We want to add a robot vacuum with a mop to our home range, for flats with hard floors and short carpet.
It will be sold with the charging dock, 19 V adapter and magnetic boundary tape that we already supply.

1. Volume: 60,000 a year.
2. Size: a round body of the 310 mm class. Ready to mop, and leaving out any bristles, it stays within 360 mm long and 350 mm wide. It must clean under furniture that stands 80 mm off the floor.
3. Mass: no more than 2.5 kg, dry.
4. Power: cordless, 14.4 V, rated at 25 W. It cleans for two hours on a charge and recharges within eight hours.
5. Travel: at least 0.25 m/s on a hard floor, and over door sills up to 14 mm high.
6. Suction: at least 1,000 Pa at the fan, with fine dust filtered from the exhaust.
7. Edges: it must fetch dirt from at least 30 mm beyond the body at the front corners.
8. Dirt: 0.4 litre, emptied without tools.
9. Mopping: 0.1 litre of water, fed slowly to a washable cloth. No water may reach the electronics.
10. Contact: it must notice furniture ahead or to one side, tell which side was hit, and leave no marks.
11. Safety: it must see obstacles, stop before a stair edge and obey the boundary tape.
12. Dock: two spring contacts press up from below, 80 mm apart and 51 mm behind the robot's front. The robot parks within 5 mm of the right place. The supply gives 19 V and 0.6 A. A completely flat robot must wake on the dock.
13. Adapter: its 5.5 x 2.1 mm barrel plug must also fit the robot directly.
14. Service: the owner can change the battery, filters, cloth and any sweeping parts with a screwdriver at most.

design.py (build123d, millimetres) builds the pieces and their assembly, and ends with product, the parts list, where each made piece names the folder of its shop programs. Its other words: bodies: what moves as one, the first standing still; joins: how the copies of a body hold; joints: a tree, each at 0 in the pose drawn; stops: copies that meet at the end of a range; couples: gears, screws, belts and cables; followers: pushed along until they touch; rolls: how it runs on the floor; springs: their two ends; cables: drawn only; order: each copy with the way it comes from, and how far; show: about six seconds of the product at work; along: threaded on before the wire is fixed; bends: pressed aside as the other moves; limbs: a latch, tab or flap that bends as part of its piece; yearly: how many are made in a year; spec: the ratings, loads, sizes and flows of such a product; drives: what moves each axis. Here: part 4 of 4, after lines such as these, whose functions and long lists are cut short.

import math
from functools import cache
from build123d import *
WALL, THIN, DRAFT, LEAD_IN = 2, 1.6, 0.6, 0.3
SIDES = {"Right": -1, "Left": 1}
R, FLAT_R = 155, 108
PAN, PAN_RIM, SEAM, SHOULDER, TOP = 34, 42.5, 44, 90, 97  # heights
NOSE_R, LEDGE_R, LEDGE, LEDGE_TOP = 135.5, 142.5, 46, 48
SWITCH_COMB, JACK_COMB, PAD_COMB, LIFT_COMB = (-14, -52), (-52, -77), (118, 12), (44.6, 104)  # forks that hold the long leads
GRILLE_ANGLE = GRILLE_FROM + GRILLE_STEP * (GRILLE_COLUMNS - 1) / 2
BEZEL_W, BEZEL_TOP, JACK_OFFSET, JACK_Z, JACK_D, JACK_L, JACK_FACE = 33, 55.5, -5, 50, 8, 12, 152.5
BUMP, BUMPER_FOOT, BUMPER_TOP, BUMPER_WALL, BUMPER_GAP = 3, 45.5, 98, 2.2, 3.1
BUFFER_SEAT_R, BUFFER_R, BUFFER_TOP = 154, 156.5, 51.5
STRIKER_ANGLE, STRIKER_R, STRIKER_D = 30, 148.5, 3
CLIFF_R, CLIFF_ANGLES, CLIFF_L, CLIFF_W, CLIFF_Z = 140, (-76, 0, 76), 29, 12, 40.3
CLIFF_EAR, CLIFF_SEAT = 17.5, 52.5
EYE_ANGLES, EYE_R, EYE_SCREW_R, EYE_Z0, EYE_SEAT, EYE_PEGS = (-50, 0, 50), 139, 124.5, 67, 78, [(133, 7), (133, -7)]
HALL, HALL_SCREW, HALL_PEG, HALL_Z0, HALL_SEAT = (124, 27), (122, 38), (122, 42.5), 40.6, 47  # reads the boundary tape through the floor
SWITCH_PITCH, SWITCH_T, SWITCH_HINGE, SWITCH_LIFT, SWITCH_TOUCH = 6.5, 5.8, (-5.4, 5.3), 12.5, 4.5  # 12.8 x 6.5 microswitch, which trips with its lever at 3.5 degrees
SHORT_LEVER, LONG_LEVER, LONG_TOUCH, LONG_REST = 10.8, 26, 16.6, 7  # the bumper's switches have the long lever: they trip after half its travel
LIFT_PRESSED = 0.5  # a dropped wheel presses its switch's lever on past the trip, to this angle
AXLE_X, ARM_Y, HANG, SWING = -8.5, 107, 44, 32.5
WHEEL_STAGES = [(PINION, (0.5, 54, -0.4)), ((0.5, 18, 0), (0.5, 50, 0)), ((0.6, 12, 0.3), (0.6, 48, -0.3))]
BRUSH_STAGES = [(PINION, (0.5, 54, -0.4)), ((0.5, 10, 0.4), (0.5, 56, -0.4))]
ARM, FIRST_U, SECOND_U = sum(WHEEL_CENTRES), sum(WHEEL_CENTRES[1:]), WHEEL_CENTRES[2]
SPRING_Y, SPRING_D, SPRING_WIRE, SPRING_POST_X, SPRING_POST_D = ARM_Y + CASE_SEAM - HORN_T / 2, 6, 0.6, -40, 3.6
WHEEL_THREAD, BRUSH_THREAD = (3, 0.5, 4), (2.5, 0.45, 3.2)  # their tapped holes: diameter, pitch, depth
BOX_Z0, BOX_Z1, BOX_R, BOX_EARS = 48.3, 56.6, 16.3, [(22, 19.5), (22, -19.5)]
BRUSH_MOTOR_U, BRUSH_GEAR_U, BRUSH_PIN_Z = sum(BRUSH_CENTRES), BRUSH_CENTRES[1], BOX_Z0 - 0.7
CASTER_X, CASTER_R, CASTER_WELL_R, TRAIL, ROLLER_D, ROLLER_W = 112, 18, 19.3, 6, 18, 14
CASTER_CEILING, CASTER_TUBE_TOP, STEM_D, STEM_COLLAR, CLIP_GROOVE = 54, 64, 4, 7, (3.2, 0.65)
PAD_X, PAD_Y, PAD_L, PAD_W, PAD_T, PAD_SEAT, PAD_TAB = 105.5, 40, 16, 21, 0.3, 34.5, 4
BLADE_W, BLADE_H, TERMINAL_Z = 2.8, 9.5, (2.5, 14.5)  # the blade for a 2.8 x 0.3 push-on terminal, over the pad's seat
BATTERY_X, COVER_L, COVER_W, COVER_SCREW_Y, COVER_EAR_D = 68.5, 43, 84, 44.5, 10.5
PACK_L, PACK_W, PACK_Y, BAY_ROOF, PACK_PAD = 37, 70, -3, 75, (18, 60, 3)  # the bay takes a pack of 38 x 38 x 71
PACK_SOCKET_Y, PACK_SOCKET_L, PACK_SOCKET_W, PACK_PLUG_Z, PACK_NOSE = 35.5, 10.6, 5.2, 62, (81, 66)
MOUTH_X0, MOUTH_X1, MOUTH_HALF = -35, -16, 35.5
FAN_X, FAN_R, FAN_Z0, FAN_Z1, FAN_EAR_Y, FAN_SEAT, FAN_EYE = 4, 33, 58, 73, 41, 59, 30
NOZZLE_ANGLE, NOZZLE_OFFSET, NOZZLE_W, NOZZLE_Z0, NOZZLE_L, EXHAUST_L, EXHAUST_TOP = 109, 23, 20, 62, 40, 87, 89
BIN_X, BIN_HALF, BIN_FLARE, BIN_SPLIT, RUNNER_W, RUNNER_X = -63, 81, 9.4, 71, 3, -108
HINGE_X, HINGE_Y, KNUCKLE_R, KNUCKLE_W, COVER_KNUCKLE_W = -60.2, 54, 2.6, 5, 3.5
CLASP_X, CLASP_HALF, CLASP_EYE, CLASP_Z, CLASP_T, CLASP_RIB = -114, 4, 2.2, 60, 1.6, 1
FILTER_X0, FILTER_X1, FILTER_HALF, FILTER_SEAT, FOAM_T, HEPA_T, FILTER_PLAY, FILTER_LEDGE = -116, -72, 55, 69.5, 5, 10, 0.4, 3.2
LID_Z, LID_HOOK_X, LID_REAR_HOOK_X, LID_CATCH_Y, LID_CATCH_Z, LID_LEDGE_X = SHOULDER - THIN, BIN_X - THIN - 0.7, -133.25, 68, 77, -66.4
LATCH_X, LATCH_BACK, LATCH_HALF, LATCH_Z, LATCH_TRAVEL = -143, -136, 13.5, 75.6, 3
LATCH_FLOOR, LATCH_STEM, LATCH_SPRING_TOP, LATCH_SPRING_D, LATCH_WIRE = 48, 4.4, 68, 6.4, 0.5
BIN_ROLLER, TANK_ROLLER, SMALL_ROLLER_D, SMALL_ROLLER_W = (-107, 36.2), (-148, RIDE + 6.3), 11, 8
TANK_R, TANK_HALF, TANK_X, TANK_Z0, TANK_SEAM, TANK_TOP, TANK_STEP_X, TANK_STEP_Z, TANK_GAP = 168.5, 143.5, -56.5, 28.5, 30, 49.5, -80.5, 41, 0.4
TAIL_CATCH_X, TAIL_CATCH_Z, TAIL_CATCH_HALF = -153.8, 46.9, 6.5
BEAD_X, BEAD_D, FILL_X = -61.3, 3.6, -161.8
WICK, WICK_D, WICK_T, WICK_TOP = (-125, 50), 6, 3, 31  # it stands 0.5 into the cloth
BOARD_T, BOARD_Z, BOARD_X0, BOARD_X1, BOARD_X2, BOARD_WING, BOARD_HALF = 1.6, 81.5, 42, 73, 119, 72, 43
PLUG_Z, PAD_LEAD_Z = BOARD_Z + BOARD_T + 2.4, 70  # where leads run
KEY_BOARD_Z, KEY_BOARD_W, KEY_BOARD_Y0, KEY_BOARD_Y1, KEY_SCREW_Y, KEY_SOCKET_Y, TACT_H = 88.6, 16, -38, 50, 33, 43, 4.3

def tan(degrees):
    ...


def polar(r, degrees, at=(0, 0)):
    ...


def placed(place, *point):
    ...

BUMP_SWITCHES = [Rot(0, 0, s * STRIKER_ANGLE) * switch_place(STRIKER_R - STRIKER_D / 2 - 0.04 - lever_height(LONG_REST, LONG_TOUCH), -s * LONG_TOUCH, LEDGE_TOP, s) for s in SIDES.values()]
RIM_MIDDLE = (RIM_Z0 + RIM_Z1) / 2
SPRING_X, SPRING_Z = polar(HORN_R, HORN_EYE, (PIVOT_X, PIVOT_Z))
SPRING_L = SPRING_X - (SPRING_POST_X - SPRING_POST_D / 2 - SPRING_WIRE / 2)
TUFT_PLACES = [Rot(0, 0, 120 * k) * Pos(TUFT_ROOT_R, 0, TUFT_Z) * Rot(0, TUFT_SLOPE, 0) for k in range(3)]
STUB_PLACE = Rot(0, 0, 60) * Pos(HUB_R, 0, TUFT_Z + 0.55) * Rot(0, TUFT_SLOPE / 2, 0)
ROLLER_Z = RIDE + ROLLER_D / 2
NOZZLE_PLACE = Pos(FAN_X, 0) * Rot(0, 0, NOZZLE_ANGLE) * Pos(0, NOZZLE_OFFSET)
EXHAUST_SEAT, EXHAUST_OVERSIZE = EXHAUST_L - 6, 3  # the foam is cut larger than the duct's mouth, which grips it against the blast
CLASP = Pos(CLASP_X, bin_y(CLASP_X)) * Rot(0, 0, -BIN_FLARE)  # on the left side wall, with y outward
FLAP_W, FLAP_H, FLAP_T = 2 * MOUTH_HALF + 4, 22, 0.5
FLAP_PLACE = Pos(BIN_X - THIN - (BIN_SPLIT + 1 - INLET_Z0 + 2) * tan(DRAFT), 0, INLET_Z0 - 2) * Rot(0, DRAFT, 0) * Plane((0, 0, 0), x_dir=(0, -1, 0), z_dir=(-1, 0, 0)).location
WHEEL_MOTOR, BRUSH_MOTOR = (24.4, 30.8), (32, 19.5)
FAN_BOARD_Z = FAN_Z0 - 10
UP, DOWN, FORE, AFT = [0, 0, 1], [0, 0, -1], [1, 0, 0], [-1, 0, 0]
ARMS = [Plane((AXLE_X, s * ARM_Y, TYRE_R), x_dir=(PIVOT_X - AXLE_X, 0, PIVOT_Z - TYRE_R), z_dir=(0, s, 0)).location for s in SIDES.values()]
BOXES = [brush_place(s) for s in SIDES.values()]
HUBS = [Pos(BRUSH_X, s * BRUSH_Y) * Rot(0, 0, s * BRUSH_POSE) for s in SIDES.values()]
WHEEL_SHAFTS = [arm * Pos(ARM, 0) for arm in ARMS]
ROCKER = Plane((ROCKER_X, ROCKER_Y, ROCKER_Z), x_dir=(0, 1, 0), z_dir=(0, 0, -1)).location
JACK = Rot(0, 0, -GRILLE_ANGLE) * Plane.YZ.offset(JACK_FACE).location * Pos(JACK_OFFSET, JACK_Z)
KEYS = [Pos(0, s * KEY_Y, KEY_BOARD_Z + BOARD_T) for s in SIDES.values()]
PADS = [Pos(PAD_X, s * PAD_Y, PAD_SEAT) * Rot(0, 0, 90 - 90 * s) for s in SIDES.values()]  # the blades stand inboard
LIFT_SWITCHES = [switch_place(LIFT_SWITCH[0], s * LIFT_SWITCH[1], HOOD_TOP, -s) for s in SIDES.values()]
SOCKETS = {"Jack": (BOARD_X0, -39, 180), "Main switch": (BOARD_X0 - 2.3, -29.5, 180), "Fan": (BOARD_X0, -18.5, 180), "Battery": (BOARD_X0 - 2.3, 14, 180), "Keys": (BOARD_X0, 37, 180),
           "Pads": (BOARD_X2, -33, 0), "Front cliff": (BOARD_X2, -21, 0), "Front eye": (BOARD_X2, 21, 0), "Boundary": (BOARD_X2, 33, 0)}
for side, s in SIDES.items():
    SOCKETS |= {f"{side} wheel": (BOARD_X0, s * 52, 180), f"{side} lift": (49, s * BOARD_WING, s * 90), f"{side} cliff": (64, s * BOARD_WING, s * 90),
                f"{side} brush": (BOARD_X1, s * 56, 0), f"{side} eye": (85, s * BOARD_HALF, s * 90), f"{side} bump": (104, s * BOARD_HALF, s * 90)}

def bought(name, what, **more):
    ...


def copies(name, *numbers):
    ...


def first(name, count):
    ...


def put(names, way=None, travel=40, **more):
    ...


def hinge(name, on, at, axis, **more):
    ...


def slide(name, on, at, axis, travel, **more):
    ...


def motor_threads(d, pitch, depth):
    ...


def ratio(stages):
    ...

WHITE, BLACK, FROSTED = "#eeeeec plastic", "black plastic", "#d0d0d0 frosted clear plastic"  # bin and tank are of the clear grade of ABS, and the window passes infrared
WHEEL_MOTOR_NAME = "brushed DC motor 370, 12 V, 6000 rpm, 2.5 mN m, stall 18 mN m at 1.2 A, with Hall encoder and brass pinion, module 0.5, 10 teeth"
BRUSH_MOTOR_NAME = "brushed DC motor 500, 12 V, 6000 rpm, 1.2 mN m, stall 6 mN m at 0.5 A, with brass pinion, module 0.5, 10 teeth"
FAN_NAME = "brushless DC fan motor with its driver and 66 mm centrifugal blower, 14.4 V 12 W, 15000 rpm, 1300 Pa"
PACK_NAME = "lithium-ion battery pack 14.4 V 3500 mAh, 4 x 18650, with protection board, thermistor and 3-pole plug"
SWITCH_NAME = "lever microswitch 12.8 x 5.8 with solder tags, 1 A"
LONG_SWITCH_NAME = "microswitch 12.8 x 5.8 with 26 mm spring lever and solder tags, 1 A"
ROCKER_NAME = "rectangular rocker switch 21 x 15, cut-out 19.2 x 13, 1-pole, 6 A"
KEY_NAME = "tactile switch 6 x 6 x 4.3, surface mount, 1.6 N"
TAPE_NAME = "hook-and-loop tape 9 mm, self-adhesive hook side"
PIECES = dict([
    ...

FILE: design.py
    bought("Wheel motor", WHEEL_MOTOR_NAME, material="steel", finish="zinc steel", grams=50, threads=motor_threads(*WHEEL_THREAD)),
    bought("Wheel rotor", WHEEL_MOTOR_NAME, material="steel", finish="blackened steel", grams=2.5),
    bought("Encoder board", WHEEL_MOTOR_NAME, material="FR4", finish="green plastic", grams=2),
    bought("Brush motor", BRUSH_MOTOR_NAME, material="steel", finish="zinc steel", grams=43, threads=motor_threads(*BRUSH_THREAD)),
    bought("Brush rotor", BRUSH_MOTOR_NAME, material="steel", finish="steel", grams=0.7),
    bought("Fan", FAN_NAME, material="PBT", finish=BLACK, grams=78), bought("Impeller", FAN_NAME, material="PBT", finish="grey plastic", grams=17),
    bought("Battery pack", PACK_NAME, material="PVC", finish="#2a6fd0 plastic", grams=212), bought("Battery plug", PACK_NAME, material="pa66", finish="white plastic", grams=0.4),
    bought("Battery socket", "snap-in wire-to-wire connector socket, 3-pole, 2.5 mm pitch, 3 A, keyed", material="pa66", finish="white plastic", grams=0.7),
    bought("Cliff sensor", "infrared cliff sensor pair in its holder, 3.3 V 20 mA", material="PC", finish=BLACK, grams=3),
    bought("Obstacle sensor", "infrared obstacle sensor pair with 38 kHz receiver, in its holder, 3.3 V 20 mA", material="PC", finish=BLACK, grams=3),
    bought("Boundary sensor", "linear Hall sensor for magnetic boundary tape, in its holder, 3.3 V 6 mA", material="PC", finish=BLACK, grams=1.2),
    bought("Pad terminal", "insulated crimp push-on terminal 2.8 x 0.3", material="brass", finish="tin", grams=0.3),
    bought("Jack", "DC barrel socket 5.5 x 2.1 with solder tags, 24 V 1 A", material="PBT", finish=BLACK, grams=1.6),
    bought("Microswitch", SWITCH_NAME, material="pbt", finish=BLACK, grams=0.5), bought("Microswitch lever", SWITCH_NAME, material="stainless steel 301", finish="stainless steel", grams=0.1),
    bought("Bumper switch", LONG_SWITCH_NAME, material="pbt", finish=BLACK, grams=0.5),
    bought("Bumper switch lever", LONG_SWITCH_NAME, material="stainless steel 301", finish="stainless steel", grams=0.2),
    bought("Main switch", ROCKER_NAME, material="pa66", finish=BLACK, grams=2.8), bought("Main rocker", ROCKER_NAME, material="pa66", finish=BLACK, grams=0.9),
    bought("Key switch", KEY_NAME, material="pa6", finish=BLACK, grams=0.25), bought("Key button", KEY_NAME, material="pom", finish="grey plastic", grams=0.03),
    bought("Tuft", "bundle of nylon bristles 0.15 mm, 64 long", material="nylon", finish="#7c7c7c plastic", grams=0.6, flexible=True),
    bought("Short tuft", "bundle of nylon bristles 0.15 mm, 8 long", material="nylon", finish="#7c7c7c plastic", grams=0.1),
    bought("HEPA filter", "pleated HEPA filter 110 x 44 x 10", material="paper", finish="white", grams=11),
    bought("Hook tape", TAPE_NAME, material="nylon", finish="grey plastic", grams=0.2), bought("Loop tape", TAPE_NAME, material="fabric", finish="grey fabric", grams=0.2),
    bought("Cloth binding", "polyester bias binding tape 3.5 mm", material="fabric", finish="#8e8e8e fabric", grams=0.3),
    bought("Cloth bead", "piping cord 3.6 mm", material="rubber", finish="#4a4a4a rubber", grams=3),
])

BUMP_YAW, BIN_OUT, COVER_OPEN, CLASP_BEND = 0.3, 200, 198, 7  # the cover swings over until its front wall lies on the bin's
bodies, joins, joints, stops, couples, followers, springs, drives, limbs, bends, groups = {"frame": ["Chassis-1"]}, [], [], [], [], [], [], [], [], [], []
for n, (side, s) in enumerate(SIDES.items(), 1):
    name, arm, out, inward, two = side.lower(), ARMS[n - 1], [0, s, 0], [0, -s, 0], (2 * n - 1, 2 * n)
    one = lambda piece: f"{piece}-{n}"
    case, housing, case_screws = f"{side} gear case-1", f"{side} wheel housing-1", copies("Case screw", *range(4 * n - 3, 4 * n + 1))
    pins, tufts = [one("First gear pin"), one("Second gear pin")], [*copies("Tuft", 3 * n - 2, 3 * n - 1, 3 * n), one("Short tuft")]

    # Wheel module
    bodies |= {f"{name} arm": [case, one("Gear cover"), one("Wheel motor"), one("Encoder board"), *case_screws, *copies("Wheel motor screw", *two), *pins, *copies("Bush", *two)],
               f"{name} wheel": [one("Rim"), one("Tyre"), one("Axle"), one("Axle gear")], f"{name} second gear": [one("Second gear")], f"{name} first gear": [one("First gear")],
               f"{name} wheel rotor": [one("Wheel rotor"), one("Wheel pinion")], f"{name} lift lever": [one("Microswitch lever")]}
    # The tyre is stretched over its rim
    joins += [*([pin, case, "press"] for pin in (*pins, *copies("Bush", *two))), [one("Axle"), one("Axle gear"), "press"],
              [one("Axle"), one("Rim"), "press"], [one("Tyre"), one("Rim"), "press"], [one("Microswitch"), housing, "press"]]
    joints += [hinge(f"{name} arm", "frame", placed(arm, ARM, 0, 0), (0, 1, 0), range=[0, SWING]),
               *(hinge(f"{name} {part}", f"{name} arm", placed(arm, u, 0, z), (0, 1, 0)) for part, u, z in (("wheel", 0, RIM_MIDDLE), ("second gear", SECOND_U, 8), ("first gear", FIRST_U, 5), ("wheel rotor", ARM, 0))),
               hinge(f"{name} lift lever", "frame", placed(LIFT_SWITCHES[n - 1], *SWITCH_HINGE, SWITCH_T / 2), (0, 0, -s), range=[LIFT_PRESSED - SWITCH_LIFT, 0.7])]
    stops += [{"joint": f"{name} arm", "at": at, "between": [case, housing]} for at in (0, SWING)]
    couples += [{"follows": f"{name} {follows}", "drive": f"{name} {drive}", "ratio": ratio([stage]), "between": [one(a), one(b)]} for stage, follows, drive, a, b in zip(
        reversed(WHEEL_STAGES), ("second gear", "first gear", "wheel rotor"), ("wheel", "second gear", "first gear"), ("Second gear", "First gear", "Wheel pinion"), ("Axle gear", "Second gear", "First gear"))]
    followers += [{"joint": f"{name} lift lever", "between": [one("Microswitch lever"), case], "toward": -1}]
    springs += [{"copy": one("Arm spring"), "from": [f"{name} arm", [SPRING_X, s * SPRING_Y, SPRING_Z]], "to": ["frame", [SPRING_X - SPRING_L, s * SPRING_Y, SPRING_Z]]}]
    drives += [{"joint": f"{name} wheel", "by": [one("Wheel motor"), one("Wheel rotor")], "rated": 0.1, "peak": 0.4, "speed": 510, "brake": False}]
    groups += [{"group": f"{name} wheel", "steps": [put(one("Rim")), put(one("Tyre"), inward, 25)]},
               {"group": f"{name} axle", "steps": [put(one("Axle gear")), put(one("Axle"), out)]},
               {"group": f"{name} arm", "steps": [
                   put(case), put(f"Bush-{two[0]}", inward), put(f"Bush-{two[1]}", out), put([one("Wheel motor"), one("Wheel rotor"), one("Wheel pinion"), one("Encoder board")], inward), put(copies("Wheel motor screw", *two), out),
                   put(pins, out), put(one("First gear"), out), put(one("Second gear"), out), put(f"@{name} axle", out),
                   put(f"@{name} wheel", inward),  # pressed on while an anvil can back the axle's head
                   put(one("Gear cover"), out), put(case_screws, out)]},
               {"group": f"{name} housing", "steps": [put(housing), put([one("Microswitch"), one("Microswitch lever")], UP)]}]

    # Side brush
    bodies |= {f"{name} brush": [one("Brush spindle"), one("Brush hub"), one("Brush screw"), one("Felt washer"), *tufts], f"{name} brush gear": [one("Brush gear")],
               f"{name} brush rotor": [one("Brush rotor"), one("Brush pinion")]}
    joins += [[one("Brush pin"), one("Brush case"), "press"], *([one("Brush hub"), tuft, "overmould"] for tuft in tufts)]
    joints += [hinge(f"{name} {part}", "frame", placed(BOXES[n - 1], u, 0, z), (0, 0, -s)) for part, u, z in (("brush", 0, BOX_Z0), ("brush gear", BRUSH_GEAR_U, 53), ("brush rotor", BRUSH_MOTOR_U, 60))]
    couples += [{"follows": f"{name} brush gear", "drive": f"{name} brush", "ratio": ratio(BRUSH_STAGES[1:]), "between": [one("Brush gear"), one("Brush spindle")]},
                {"follows": f"{name} brush rotor", "drive": f"{name} brush gear", "ratio": ratio(BRUSH_STAGES[:1]), "between": [one("Brush pinion"), one("Brush gear")]}]
    drives += [{"joint": f"{name} brush", "by": [one("Brush motor"), one("Brush rotor")], "rated": 0.025, "peak": 0.12, "speed": 960, "brake": False}]
    bends += [[tuft, other] for tuft in tufts[:3] for other in (one("Tyre"), one("Rim"), case, one("Gear cover"))]
    groups += [{"group": f"{name} brush motor", "steps": [put(one("Brush lid")), put([one("Brush motor"), one("Brush rotor"), one("Brush pinion")], UP), put(copies("Brush motor screw", *two), DOWN)]},
               {"group": f"{name} gearbox", "steps": [put(one("Brush case")), put(one("Brush pin"), UP), put(one("Brush spindle"), UP), put(one("Brush gear"), UP), put(f"@{name} brush motor", UP),
                                                      put(one("Felt washer"), DOWN)]},
               {"group": f"{name} brush", "steps": [put(one("Brush hub")), *(put(tuft, list((HUBS[n - 1] * place * Pos(1, 0)).position - (HUBS[n - 1] * place).position), 12)
                                                                           for tuft, place in zip(tufts, (*TUFT_PLACES, STUB_PLACE)))]}]

    # Bumper switch and key
    bodies |= {f"{name} bump lever": [one("Bumper switch lever")], f"{name} button": [one("Key button")]}
    joins += [[one("Bumper switch"), "Chassis-1", "press"], [one("Pad terminal"), one("Charging pad"), "press"], [one("Key switch"), "Key board-1", "solder"], [one("Charging pad"), "Chassis-1", "stake"],
              [one("Hinge pin"), "Bin-1", "press"], [one("Wick"), "Tank base-1", "press"], [one("Hook tape"), "Tank base-1", "glue"], [one("Loop tape"), "Cloth-1", "sew"]]
    joints += [hinge(f"{name} bump lever", "frame", placed(BUMP_SWITCHES[n - 1], *SWITCH_HINGE, SWITCH_T / 2), (0, 0, s), range=[LONG_REST - SWITCH_LIFT, LONG_REST + 0.3]),
               slide(f"{name} button", "frame", placed(KEYS[n - 1], 0, 0, TACT_H), DOWN, 0.25)]
    limbs += [{"name": f"{name} key", "of": "Key bar-1", "box": [[-5, min(s * 6, s * 40), 90], [5, max(s * 6, s * 40), 100]], "at": [0, s * 6, TOP], "axis": [-s, 0, 0], "range": [0, 1]}]
    root_x, root_y, _ = placed(CLASP, 0, 0.1 + CLASP_T / 2, 0)
    limbs += [{"name": f"{name} clasp", "of": "Bin cover-1", "box": [[CLASP_X - 6, s * root_y - 3, CLASP_Z - 4], [CLASP_X + 6, s * root_y + 3, BIN_SPLIT - 0.05]],
               "at": [root_x, s * root_y, BIN_SPLIT], "axis": [*polar(s, -s * BIN_FLARE), 0], "range": [0, CLASP_BEND]}]
    followers += [{"joint": f"{name} bump lever", "between": [one("Bumper switch lever"), "Bumper retainer-1"], "toward": -1}, {"joint": f"{name} button", "between": [one("Key button"), "Key bar-1"], "toward": -1}]

bodies |= {"bumper": ["Bumper-1", "Window-1", "Buffer strip-1", "Bumper retainer-1", *first("Bumper screw", 6)], "fan": ["Impeller-1"], "main switch": ["Main rocker-1"],
           "caster": ["Caster cup-1", "Caster stem-1", "Caster clip-1", "Caster axle-1"], "caster roller": ["Caster roller-1"],
           "bin": ["Bin-1", "Inlet flap-1", "Latch spring-1", "Tank-1", "Tank base-1", "Fill plug-1", "Cloth-1", "Cloth pile-1", "Cloth hem-1", "Cloth binding-1", "Cloth bead-1",
                   *(copy for piece in ("Hinge pin", "Roller axle", "Wick", "Hook tape", "Loop tape") for copy in first(piece, 2))],
           "bin cover": ["Bin cover-1", "Bin seal-1", "Filter lid-1", "Lid gasket-1", "Foam filter-1", "Filter gasket-1", "HEPA filter-1"],
           "latch": ["Bin latch-1", "Latch washer-1", "Latch screw-1"],
           "bin roller": ["Tail roller-1"], "tank roller": ["Tail roller-2"]}
joints += [{"name": "bumper", "type": "turn-slide", "on": "frame", "moves": "bumper", "at": [R, 0, LEDGE_TOP], "axis": AFT, "about": UP,
            "range": {"slide": [0, BUMP], "turn": [-BUMP_YAW, BUMP_YAW]}, "after": {"bumper.slide": 1.7}},
           hinge("fan", "frame", (FAN_X, 0, FAN_Z0), DOWN),
           hinge("main switch", "frame", placed(ROCKER, 0, 0, 1), (1, 0, 0), range=[-20, 0], holds_by=["Main rocker-1", "Main switch-1"]),
           hinge("caster", "frame", (CASTER_X, 0, CASTER_CEILING), UP), hinge("caster roller", "caster", (CASTER_X - TRAIL, 0, ROLLER_Z), (0, 1, 0)),
           slide("bin", "frame", (BIN_X, 0, BIN_SPLIT), AFT, BIN_OUT, comes_out=True, after={"latch": LATCH_TRAVEL}), slide("latch", "bin", (LATCH_X, 0, LATCH_Z), DOWN, LATCH_TRAVEL),
           hinge("bin cover", "bin", (HINGE_X, 0, BIN_SPLIT), (0, 1, 0), range=[0, COVER_OPEN], holds_by=["Bin cover-1", "Bin-1"],
                 after={"latch": LATCH_TRAVEL, "bin": BIN_OUT, "right clasp": CLASP_BEND, "left clasp": CLASP_BEND}),
           *(hinge(name, "bin", (x, 0, z), (0, 1, 0)) for name, (x, z) in (("bin roller", BIN_ROLLER), ("tank roller", TANK_ROLLER)))]
stops += [*({"joint": "bumper.slide", "at": at, "between": ["Bumper retainer-1", "Chassis-1"]} for at in (0, BUMP)), {"joint": "latch", "at": 0, "between": ["Latch washer-1", "Bin-1"]},
          {"joint": "latch", "at": LATCH_TRAVEL, "between": ["Bin latch-1", "Bin-1"]}, *({"joint": "bin cover", "at": at, "between": ["Bin cover-1", "Bin-1"]} for at in (0, COVER_OPEN))]
joins += [["Top disc-1", "Upper housing-1", "glue"], ["Top strip-1", "Top disc-1", "glue"], ["Jack-1", "Jack bezel-1", "press"],
          ["Window-1", "Bumper-1", "glue"], ["Buffer strip-1", "Bumper-1", "glue"], ["Main switch-1", "Chassis-1", "snap"], ["Battery socket-1", "Chassis-1", "snap"], ["Caster stem-1", "Caster cup-1", "press"],
          ["Caster axle-1", "Caster cup-1", "snap"], ["Caster clip-1", "Caster stem-1", "snap"], ["Roller axle-1", "Bin-1", "snap"], ["Roller axle-2", "Tank base-1", "snap"],
          ["Inlet gasket-1", "Inlet duct-1", "glue"], ["Outlet gasket-1", "Fan duct-1", "glue"], ["Fan gasket-1", "Fan-1", "glue"], ["Exhaust duct-1", "Fan-1", "press"], ["Exhaust foam-1", "Exhaust duct-1", "press"],
          ["Bin seal-1", "Bin cover-1", "glue"], ["Filter gasket-1", "Bin cover-1", "glue"], ["Lid gasket-1", "Filter lid-1", "glue"], ["Battery pad-1", "Battery cover-1", "glue"],
          ["Inlet flap-1", "Bin-1", "glue"], ["Filter lid-1", "Bin cover-1", "snap"], ["Tank-1", "Bin-1", "snap"], ["Tank base-1", "Tank-1", "weld"], ["Fill plug-1", "Tank-1", "snap"],
          *([piece, "Cloth-1", "sew"] for piece in ("Cloth pile-1", "Cloth hem-1", "Cloth binding-1", "Cloth bead-1"))]
springs += [{"copy": "Latch spring-1", "from": ["bin", [LATCH_X, 0, LATCH_FLOOR + WALL]], "to": ["latch", [LATCH_X, 0, LATCH_SPRING_TOP]]}]
limbs += [{"name": "flap", "of": "Inlet flap-1", "box": [[-FLAP_W, -1, -1], [FLAP_W, FLAP_H - 5, 2]], "at": list(placed(FLAP_PLACE, 0, FLAP_H - 5, FLAP_T / 2)), "axis": [0, 1, 0], "range": [0, 60]}]
bends += [["Leaf spring-1", "Bumper-1"], ["Bin seal-1", "Bin-1"]]
drives += [{"joint": "fan", "by": ["Fan-1", "Impeller-1"], "rated": 0.005, "peak": 0.012, "speed": 90000, "brake": False}]
JACK_OUT = [*polar(1, -GRILLE_ANGLE), 0]

order = [
    *groups,
    {"group": "caster roller", "steps": [put("Caster roller-1"), put("Caster axle-1", [0, 1, 0])]},
    {"group": "caster", "steps": [put("Caster cup-1"), put("Caster stem-1", UP), put("@caster roller", DOWN)]},
    {"group": "inlet duct", "steps": [put("Inlet duct-1"), put("Inlet gasket-1", AFT)]},
    {"group": "fan duct", "steps": [put("Fan duct-1"), put("Outlet gasket-1", AFT)]},
    {"group": "fan", "steps": [put(["Fan-1", "Impeller-1"]), put("Fan gasket-1", UP), put("Exhaust duct-1", [*polar(1, NOZZLE_ANGLE), 0]), put("Exhaust foam-1", [*polar(1, NOZZLE_ANGLE), 0])]},
    {"group": "jack", "steps": [put("Jack bezel-1"), put("Jack-1", [-v for v in JACK_OUT])]},
    {"group": "key board", "steps": [put("Key board-1"), *(put([f"Key switch-{n}", f"Key button-{n}"], UP) for n in (1, 2))]},
    {"group": "top", "steps": [put("Upper housing-1"), put("@key board", DOWN, 60), put(first("Key board screw", 2), DOWN, 60), put(first("Obstacle sensor", 3), DOWN), put(first("Sensor screw", 3), DOWN),
                               put("Key bar-1", UP), put("Top disc-1", UP), put("Top strip-1", UP)]},
    {"group": "bumper", "steps": [put("Bumper-1"), put("Window-1", FORE, 170), put("Buffer strip-1", DOWN)]},
    {"group": "inlet frame", "steps": [put("Inlet frame-1"), put("Inlet lip-1", UP)]},

    *({"group": f"tail roller {n}", "steps": [put(f"Tail roller-{n}"), put(f"Roller axle-{n}", [0, 1, 0])]} for n in (1, 2)),
    {"group": "cloth", "steps": [put("Cloth-1"), put("Cloth pile-1", DOWN), put("Cloth hem-1", DOWN), put("Cloth binding-1", DOWN), put("Cloth bead-1", UP), *(put([f"Loop tape-{n}", f"Hook tape-{n}"], UP) for n in (1, 2))]},
    {"group": "tank", "steps": [put("Tank-1"), put("Tank base-1", DOWN), put(first("Wick", 2), DOWN), put("@tail roller 2", DOWN), put("Fill plug-1", UP), put("@cloth", DOWN)]},
    {"group": "filter lid", "steps": [put("Filter lid-1"), put("Lid gasket-1", DOWN)]},
    {"group": "bin cover", "steps": [put("Bin cover-1"), put("Bin seal-1", DOWN), put("Filter gasket-1", UP), put("Foam filter-1", UP), put("HEPA filter-1", UP), put("@filter lid", UP)]},
    {"group": "battery cover", "steps": [put("Battery cover-1"), put("Battery pad-1", UP)]},
    {"group": "bin", "steps": [put("Bin-1"), put("Inlet flap-1", path=[[-4, 0, 0], [0, 0, 40]]), put("@tail roller 1", DOWN), put("Latch spring-1", UP), put("Bin latch-1", UP, 50), put("Latch washer-1", DOWN), put("Latch screw-1", DOWN),
                               put("@bin cover", UP), put("Hinge pin-1", [0, -1, 0], 70), put("Hinge pin-2", [0, 1, 0], 70)]},
    put("Chassis-1"), put(first("Charging pad", 2), DOWN), put(first("Pad terminal", 2), UP, 60), put("Boundary sensor-1", UP, 60), put("Boundary screw-1", UP, 60),
    put(["Main switch-1", "Main rocker-1"], DOWN), put(first("Cliff sensor", 3), UP, 50), put(first("Cliff screw", 3), UP, 50),
    put("@caster", DOWN), put("Caster clip-1", path=[[-8, 0, 0], [0, 0, 30]]), put("@inlet duct", UP, 60), put(first("Duct screw", 2), UP, 60),
    *(put(f"@{side.lower()} {part}", UP, 100) for part in ("arm", "housing", "gearbox") for side in SIDES),
    put(first("Housing screw", 6), UP), put(first("Arm spring", 2), UP), put(first("Gearbox screw", 4), UP, 60),
    put("@fan", UP, 60), put("@fan duct", UP), put(first("Fan screw", 2), UP, 50),
    put("Leaf spring-1", UP), put("Leaf screw-1", UP), *(put([f"Bumper switch-{n}", f"Bumper switch lever-{n}"], UP, 50) for n in (1, 2)),
    put("Battery socket-1", UP), put("Main board-1", UP), put(first("Board screw", 4), UP), put("@jack", UP, 60), put("Blank bezel-1", UP, 60),
    put("@bin", AFT, BIN_OUT),  # on the line it slides in last, and its latch clicks behind the catch
    put("@top", UP, 60), put(first("Shell screw", 8), DOWN, 80),
    put("@bumper", FORE, 180), put("Bumper retainer-1", DOWN, 60), put(first("Bumper screw", 6), DOWN, 50), put("@inlet frame", DOWN), put(first("Frame screw", 7), DOWN),
    put("Battery plug-1", DOWN, 80),  # into the empty bay, with the pack lying beside it
    put("Battery pack-1", DOWN, 80), put("@battery cover", DOWN), put(first("Battery screw", 2), DOWN, 50),
    put("@right brush", DOWN, 50), put("@left brush", DOWN, 50), put(first("Brush screw", 2), DOWN, 50),
    put("@tank", turn={"at": [TAIL_CATCH_X, 0, TAIL_CATCH_Z], "axis": [0, 1, 0], "angle": 9}, path=[[-3, 0, 0], [0, 0, -40]]),
]


def plug(name, out, aside=0):
    """A lead's first two corners: in its socket on the main board, and so far out."""
    x, y, facing = SOCKETS[name]
    mouth = polar(aside, facing + 90, (x, y))
    return (*mouth, PLUG_Z), (*polar(out, facing, mouth), PLUG_Z)


def lead(d, colour, *corners, end="frame"):
    """A cable along these corners, bent at 3.2 diameters' radius; its last point is on the body `end`."""
    points = [Vector(corner) for corner in corners]
    ways = [(b - a).normalized() for a, b in zip(points, points[1:])]
    marks = [(points[0], ways[0])]
    for corner, before, after in zip(points[1:], ways, ways[1:]):
        reach = 3.2 * d * tan(before.get_angle(after) / 2)
        marks += [(corner - before * reach, before), (corner + after * reach, after)]
    marks = [["frame", [round(v, 2) for v in at], [round(v, 3) for v in way]] for at, way in (*marks, (points[-1], ways[-1]))]
    marks[-1][0] = end
    return {"d": d, "finish": f"{colour} plastic", "through": marks}


def ribbon(d, colours, corners, **more):
    """Wires side by side; corners(k) is the way of the one that lies k places from the middle."""
    return [lead(d, colour, *corners(n - (len(colours) - 1) / 2), **more) for n, colour in enumerate(colours)]


def down_to(x, y, z):
    """Two corners: over that point at the plugs' height, and the point."""
    return (x, y, PLUG_Z), (x, y, z)


def through(at, angle, z):
    """Two corners: before and behind a comb."""
    return [(*polar(far, angle, at), z) for far in (-7, 7)]


def terminal(pad):
    """Two corners: over a pad's terminal, and its crimp."""
    return [placed(pad, 0, -PAD_W / 2, TERMINAL_Z[1] + above) for above in (8, 0)]


# Supply rails
#   19 V, 0.6 A from the jack or the two pads, joined by diodes. A MAX1873T charger gives the pack 16.8 V and 0.5 A by its own loops; the controller can only stop it, when the pack is full, hot or cold.
#   14.4 V (12 to 16.8), 2.5 A from the pack, through its protection board, a 3 A fuse and the rocker switch, which cuts every drive; JST XH plugs (3 A a pole).
#   3.3 V, 0.5 A from an AP63203 converter, which diodes feed from the 19 V or the 14.4 V, so that a flat robot wakes on its dock; sensors and encoders are switched off while it sleeps.
# Drivers and inputs, each by its own lead; plugs that carry different voltages are of different series or pole counts (19 V EH, drives and keys PH, sensors ZH and GH)
#   wheel motors: a DRV8870 bridge each, limited to 0.66 A, which gives the peak torque; two wires, and four for the Hall encoder, with a loop for the arm's swing
#   brush motors: a DRV8870 bridge each, limited to 0.4 A, which gives the peak torque; the controller reads each shunt, and stops a jammed brush; two wires
#   fan: its own driver on 14.4 V, 0.85 A; four wires with speed input and tacho
#   cliff, obstacle and boundary sensors: analogue inputs, a cable each, and one transistor that pulses the cliff emitters; bumper and lift switches: digital inputs, two wires; keys and their lamps: five wires
#   keys and obstacle sensors sit in the upper housing: their leads have a loop, so that it lifts 80 clear before they are unplugged
ROOF_LEAD_Z, FAN_Y = BAY_ROOF + WALL + 1.7, SOCKETS["Fan"][1]
cables = [
    *ribbon(1.5, ("red", "white", "black"), lambda k: (*plug("Battery", 7.5 - 2.2 * k, 2.5 * k), (32.2 + 2.2 * k, 2.5 * k, ROOF_LEAD_Z), (BATTERY_X - 2.5 * k, 2.5 * k, ROOF_LEAD_Z),
                                                       (BATTERY_X - 2.5 * k, PACK_SOCKET_Y - PACK_SOCKET_W / 2 - 1, ROOF_LEAD_Z))),
    # The pack's own lead is 80 long and lies folded at its end; 67 let the pack lie beside the bay, so that fingers reach the plug
    *ribbon(1.5, ("black", "white", "red"), lambda k: [(x, PACK_SOCKET_Y + 1.55 * k, z) for x, z in ((BATTERY_X + 2.5 * k, PACK_PLUG_Z), (BATTERY_X + 2.5 * k, 53), (52.5, 53), (52.5, 40),
                                                                                                     (PACK_NOSE[0], 40), PACK_NOSE)]),
    *ribbon(1.1, ("red", "black", "yellow", "blue"), lambda k: (*plug("Fan", 12, 2 * k), (30, FAN_Y - 2 * k, 75.5), (41, FAN_Y - 2 * k, 75.5), (41, -2 * k, 60), (41, -2 * k, FAN_BOARD_Z + 3.4),
                                                                 (FAN_X + 23, -2 * k, FAN_BOARD_Z + 3.4))),
    # The keys' lead has a half twist, so that it joins pin 1 to pin 1
    *ribbon(0.8, ("red", "white", "yellow", "blue", "black"), lambda k: (*plug("Keys", 12, 2 * k), (30, 37 - k, 45), (13.5, 37 - k, 45), (13.5 + 1.5 * k, 40, 68), (13.5, KEY_SOCKET_Y + k, KEY_BOARD_Z + 3),
                                                                         (KEY_BOARD_W / 2 - 0.8, KEY_SOCKET_Y + k, KEY_BOARD_Z + 3))),
    *(lead(1.4, "red", *plug("Main switch", 10, 1.25 * k), (14, -31 - k, high), *through(SWITCH_COMB, 180, high), (x, y, high), (x, y, z))
      for k, high, (x, y, z) in ((-1, PLUG_Z - 4.3, placed(ROCKER, 7, 0, -20)), (1, PLUG_Z - 2.8, placed(ROCKER, 0, 0, -20)))),
    *(lead(1.2, colour, *plug("Jack", 24, 1.25 * k), *through(SWITCH_COMB, 180, high), *through(JACK_COMB, -90, high), (*placed(JACK, 2.2 * k, 0, -JACK_L - 7.5)[:2], high),
           placed(JACK, 2.2 * k, 0, -JACK_L - 7.5), placed(JACK, 2.2 * k, 0, -JACK_L - 3.5)) for k, high, colour in ((-1, PLUG_Z - 1.3, "black"), (1, PLUG_Z, "red"))),
    lead(1.2, "black", *plug("Pads", 5, -1.25), (124, -34.25, 62), *terminal(PADS[0])),
    lead(1.2, "red", *plug("Pads", 5, 1.25), (124, -31.75, PAD_LEAD_Z), (PAD_COMB[0], -20, PAD_LEAD_Z), through(PAD_COMB, 90, PAD_LEAD_Z)[1], *terminal(PADS[1])),
    lead(1.2, "yellow", *plug("Boundary", 4.2), (BOARD_X2 + 4.2, SOCKETS["Boundary"][1], 62), (*HALL, 54), (*HALL, HALL_SEAT + THIN)),
    lead(1.5, "blue", *plug("Front cliff", 8), (127, -21, 60), (138.5, -8, 60), (138.5, -8, CLIFF_SEAT + 2)),
    lead(1.5, "green", *plug("Front eye", 7), (126, 46, PLUG_Z), (126, 46, 72), (133, 24, 72), (133, 10, 72)),
]
for n, (side, s) in enumerate(SIDES.items()):
    lift, bump = ([placed(switches[n], x, -5, SWITCH_T / 2) for x in (0, -5.08)] for switches in (LIFT_SWITCHES, BUMP_SWITCHES))  # the NO and COM tags
    cliff, (tag_x, _, tag_z) = polar(CLIFF_R, s * CLIFF_ANGLES[-1]), lift[0]
    eye, behind_eye = (placed(Rot(0, 0, s * EYE_ANGLES[-1]), EYE_R - back, -s * 6, 70.5) for back in (10, 20))
    near, far = (placed(BOXES[n], BRUSH_MOTOR_U + k * 0.36 * BRUSH_MOTOR[0], 0, BOX_Z1 + THIN + BRUSH_MOTOR[1] + 2.5) for k in (1, -1))

    def to_wheel(k):
        x, y, z = placed(WHEEL_SHAFTS[n], 8.75, -1.5 * s * k, -WHEEL_MOTOR[1] - 8)
        return *plug(f"{side} wheel", 24, 2 * s * k), (18, s * (49 - 1.4 * k), z - 1), (x, s * (49 - 1.4 * k), z), (x, y, z)

    cables += [
        *ribbon(1.1, ("red", "black", "white", "green", "yellow", "blue")[::s], to_wheel, end=f"{side.lower()} arm"),
        lead(1, "grey", *plug(f"{side} lift", 8, -s), (LIFT_COMB[0], s * 95, tag_z), (LIFT_COMB[0], s * 124.6, tag_z), (24.3, s * 134.4, tag_z), (tag_x - 4, s * 134.4, tag_z), (tag_x - 4, lift[0][1], tag_z), lift[0]),
        lead(1, "black", *plug(f"{side} lift", 8, s), (LIFT_COMB[0], s * 93, tag_z - 1.2), (LIFT_COMB[0], s * 123, tag_z - 1.2), (24, s * 133.1, tag_z), (tag_x + 1, s * 133.1, tag_z), (tag_x + 1, lift[1][1] + s * 0.25, tag_z)),
        lead(1.5, "blue", *plug(f"{side} cliff", 12), (51, s * 100, 80), (51, s * 113, 60), (51, s * 130.5, 60), (*cliff, 60), (*cliff, CLIFF_SEAT + 2)),
        lead(1.5, "green", *plug(f"{side} eye", 4), (85, s * 53, 89.5), (85, s * 61, 89.5), (110, s * 63, 89.5), (110, s * 76, 89.5), (*behind_eye[:2], 89.5), behind_eye, eye),
        *(lead(1, colour, *plug(f"{side} bump", out, 0.65 * k * s), *down_to(*polar(-5, s * STRIKER_ANGLE, tag), tag[2]), tag) for colour, out, k, tag in zip(("grey", "black"), (8.5, 4.5), (1, -1), bump)),
        lead(1.2, "red", *plug(f"{side} brush", 5, -s), *down_to(*near)), lead(1.2, "black", *plug(f"{side} brush", 5, s), *down_to(*far)),
    ]

product = {
    "name": "Round robot vacuum and mop, 310 mm",
    "yearly": 60000,
    "pieces": PIECES, "bodies": bodies, "joins": joins, "joints": joints, "stops": stops, "couples": couples, "followers": followers, "springs": springs,
    "limbs": limbs, "bends": bends, "drives": drives, "cables": cables, "order": order,
    "rolls": {"along": FORE, "wheels": [["right wheel", "Tyre-1"], ["left wheel", "Tyre-2"]]},  # it steers by running the wheels at different speeds
    "show": [{"move": {"roll": 400, "right brush": 1080, "left brush": 1080, "fan": 7200}, "seconds": 3, "steady": True},
             {"move": {"bumper.slide": BUMP}, "seconds": 0.3}, {"move": {"bumper.slide": 0, "roll": 300, "caster": 180, "right brush": 1440, "left brush": 1440, "fan": 9000}, "seconds": 1.1},
             {"move": {"right arm": SWING, "left arm": SWING}, "seconds": 0.8}, {"move": {"right arm": 0, "left arm": 0}, "seconds": 0.8}],
    "spec": {"size": [TANK_R + BUFFER_R, None, BUMPER_TOP], "grams": 2000,
             "volts": 14.4, "watts": 25, "run_hours": 2,
             "flows": [{"of": "air", "bar": 0.013, "in": [(MOUTH_X0 + MOUTH_X1) / 2, 0, PAN + 1], "out": [FILTER_X1 - 10, 13, FILTER_SEAT - 3], "open": {"flap": 45}, "bore": 8},
                       {"of": "air", "bar": 0.013, "in": [FILTER_X1 - 10, 0, LID_Z - 2], "out": list(placed(NOZZLE_PLACE, EXHAUST_SEAT - 4, 0, FAN_Z1)), "bore": 3},
                       {"of": "water", "bar": 0.002, "in": [FILL_X, 0, TANK_SEAM + 8], "out": [*WICK, WICK_TOP + 0.7], "bore": 1}],
             "loads": [{"on": "Bumper-1", "newtons": 60, "way": AFT, "at": [R, 0, BUFFER_TOP]}, {"joint": "right wheel", "newton_metres": 0.4}, {"joint": "right brush", "newton_metres": 0.12}]},
}
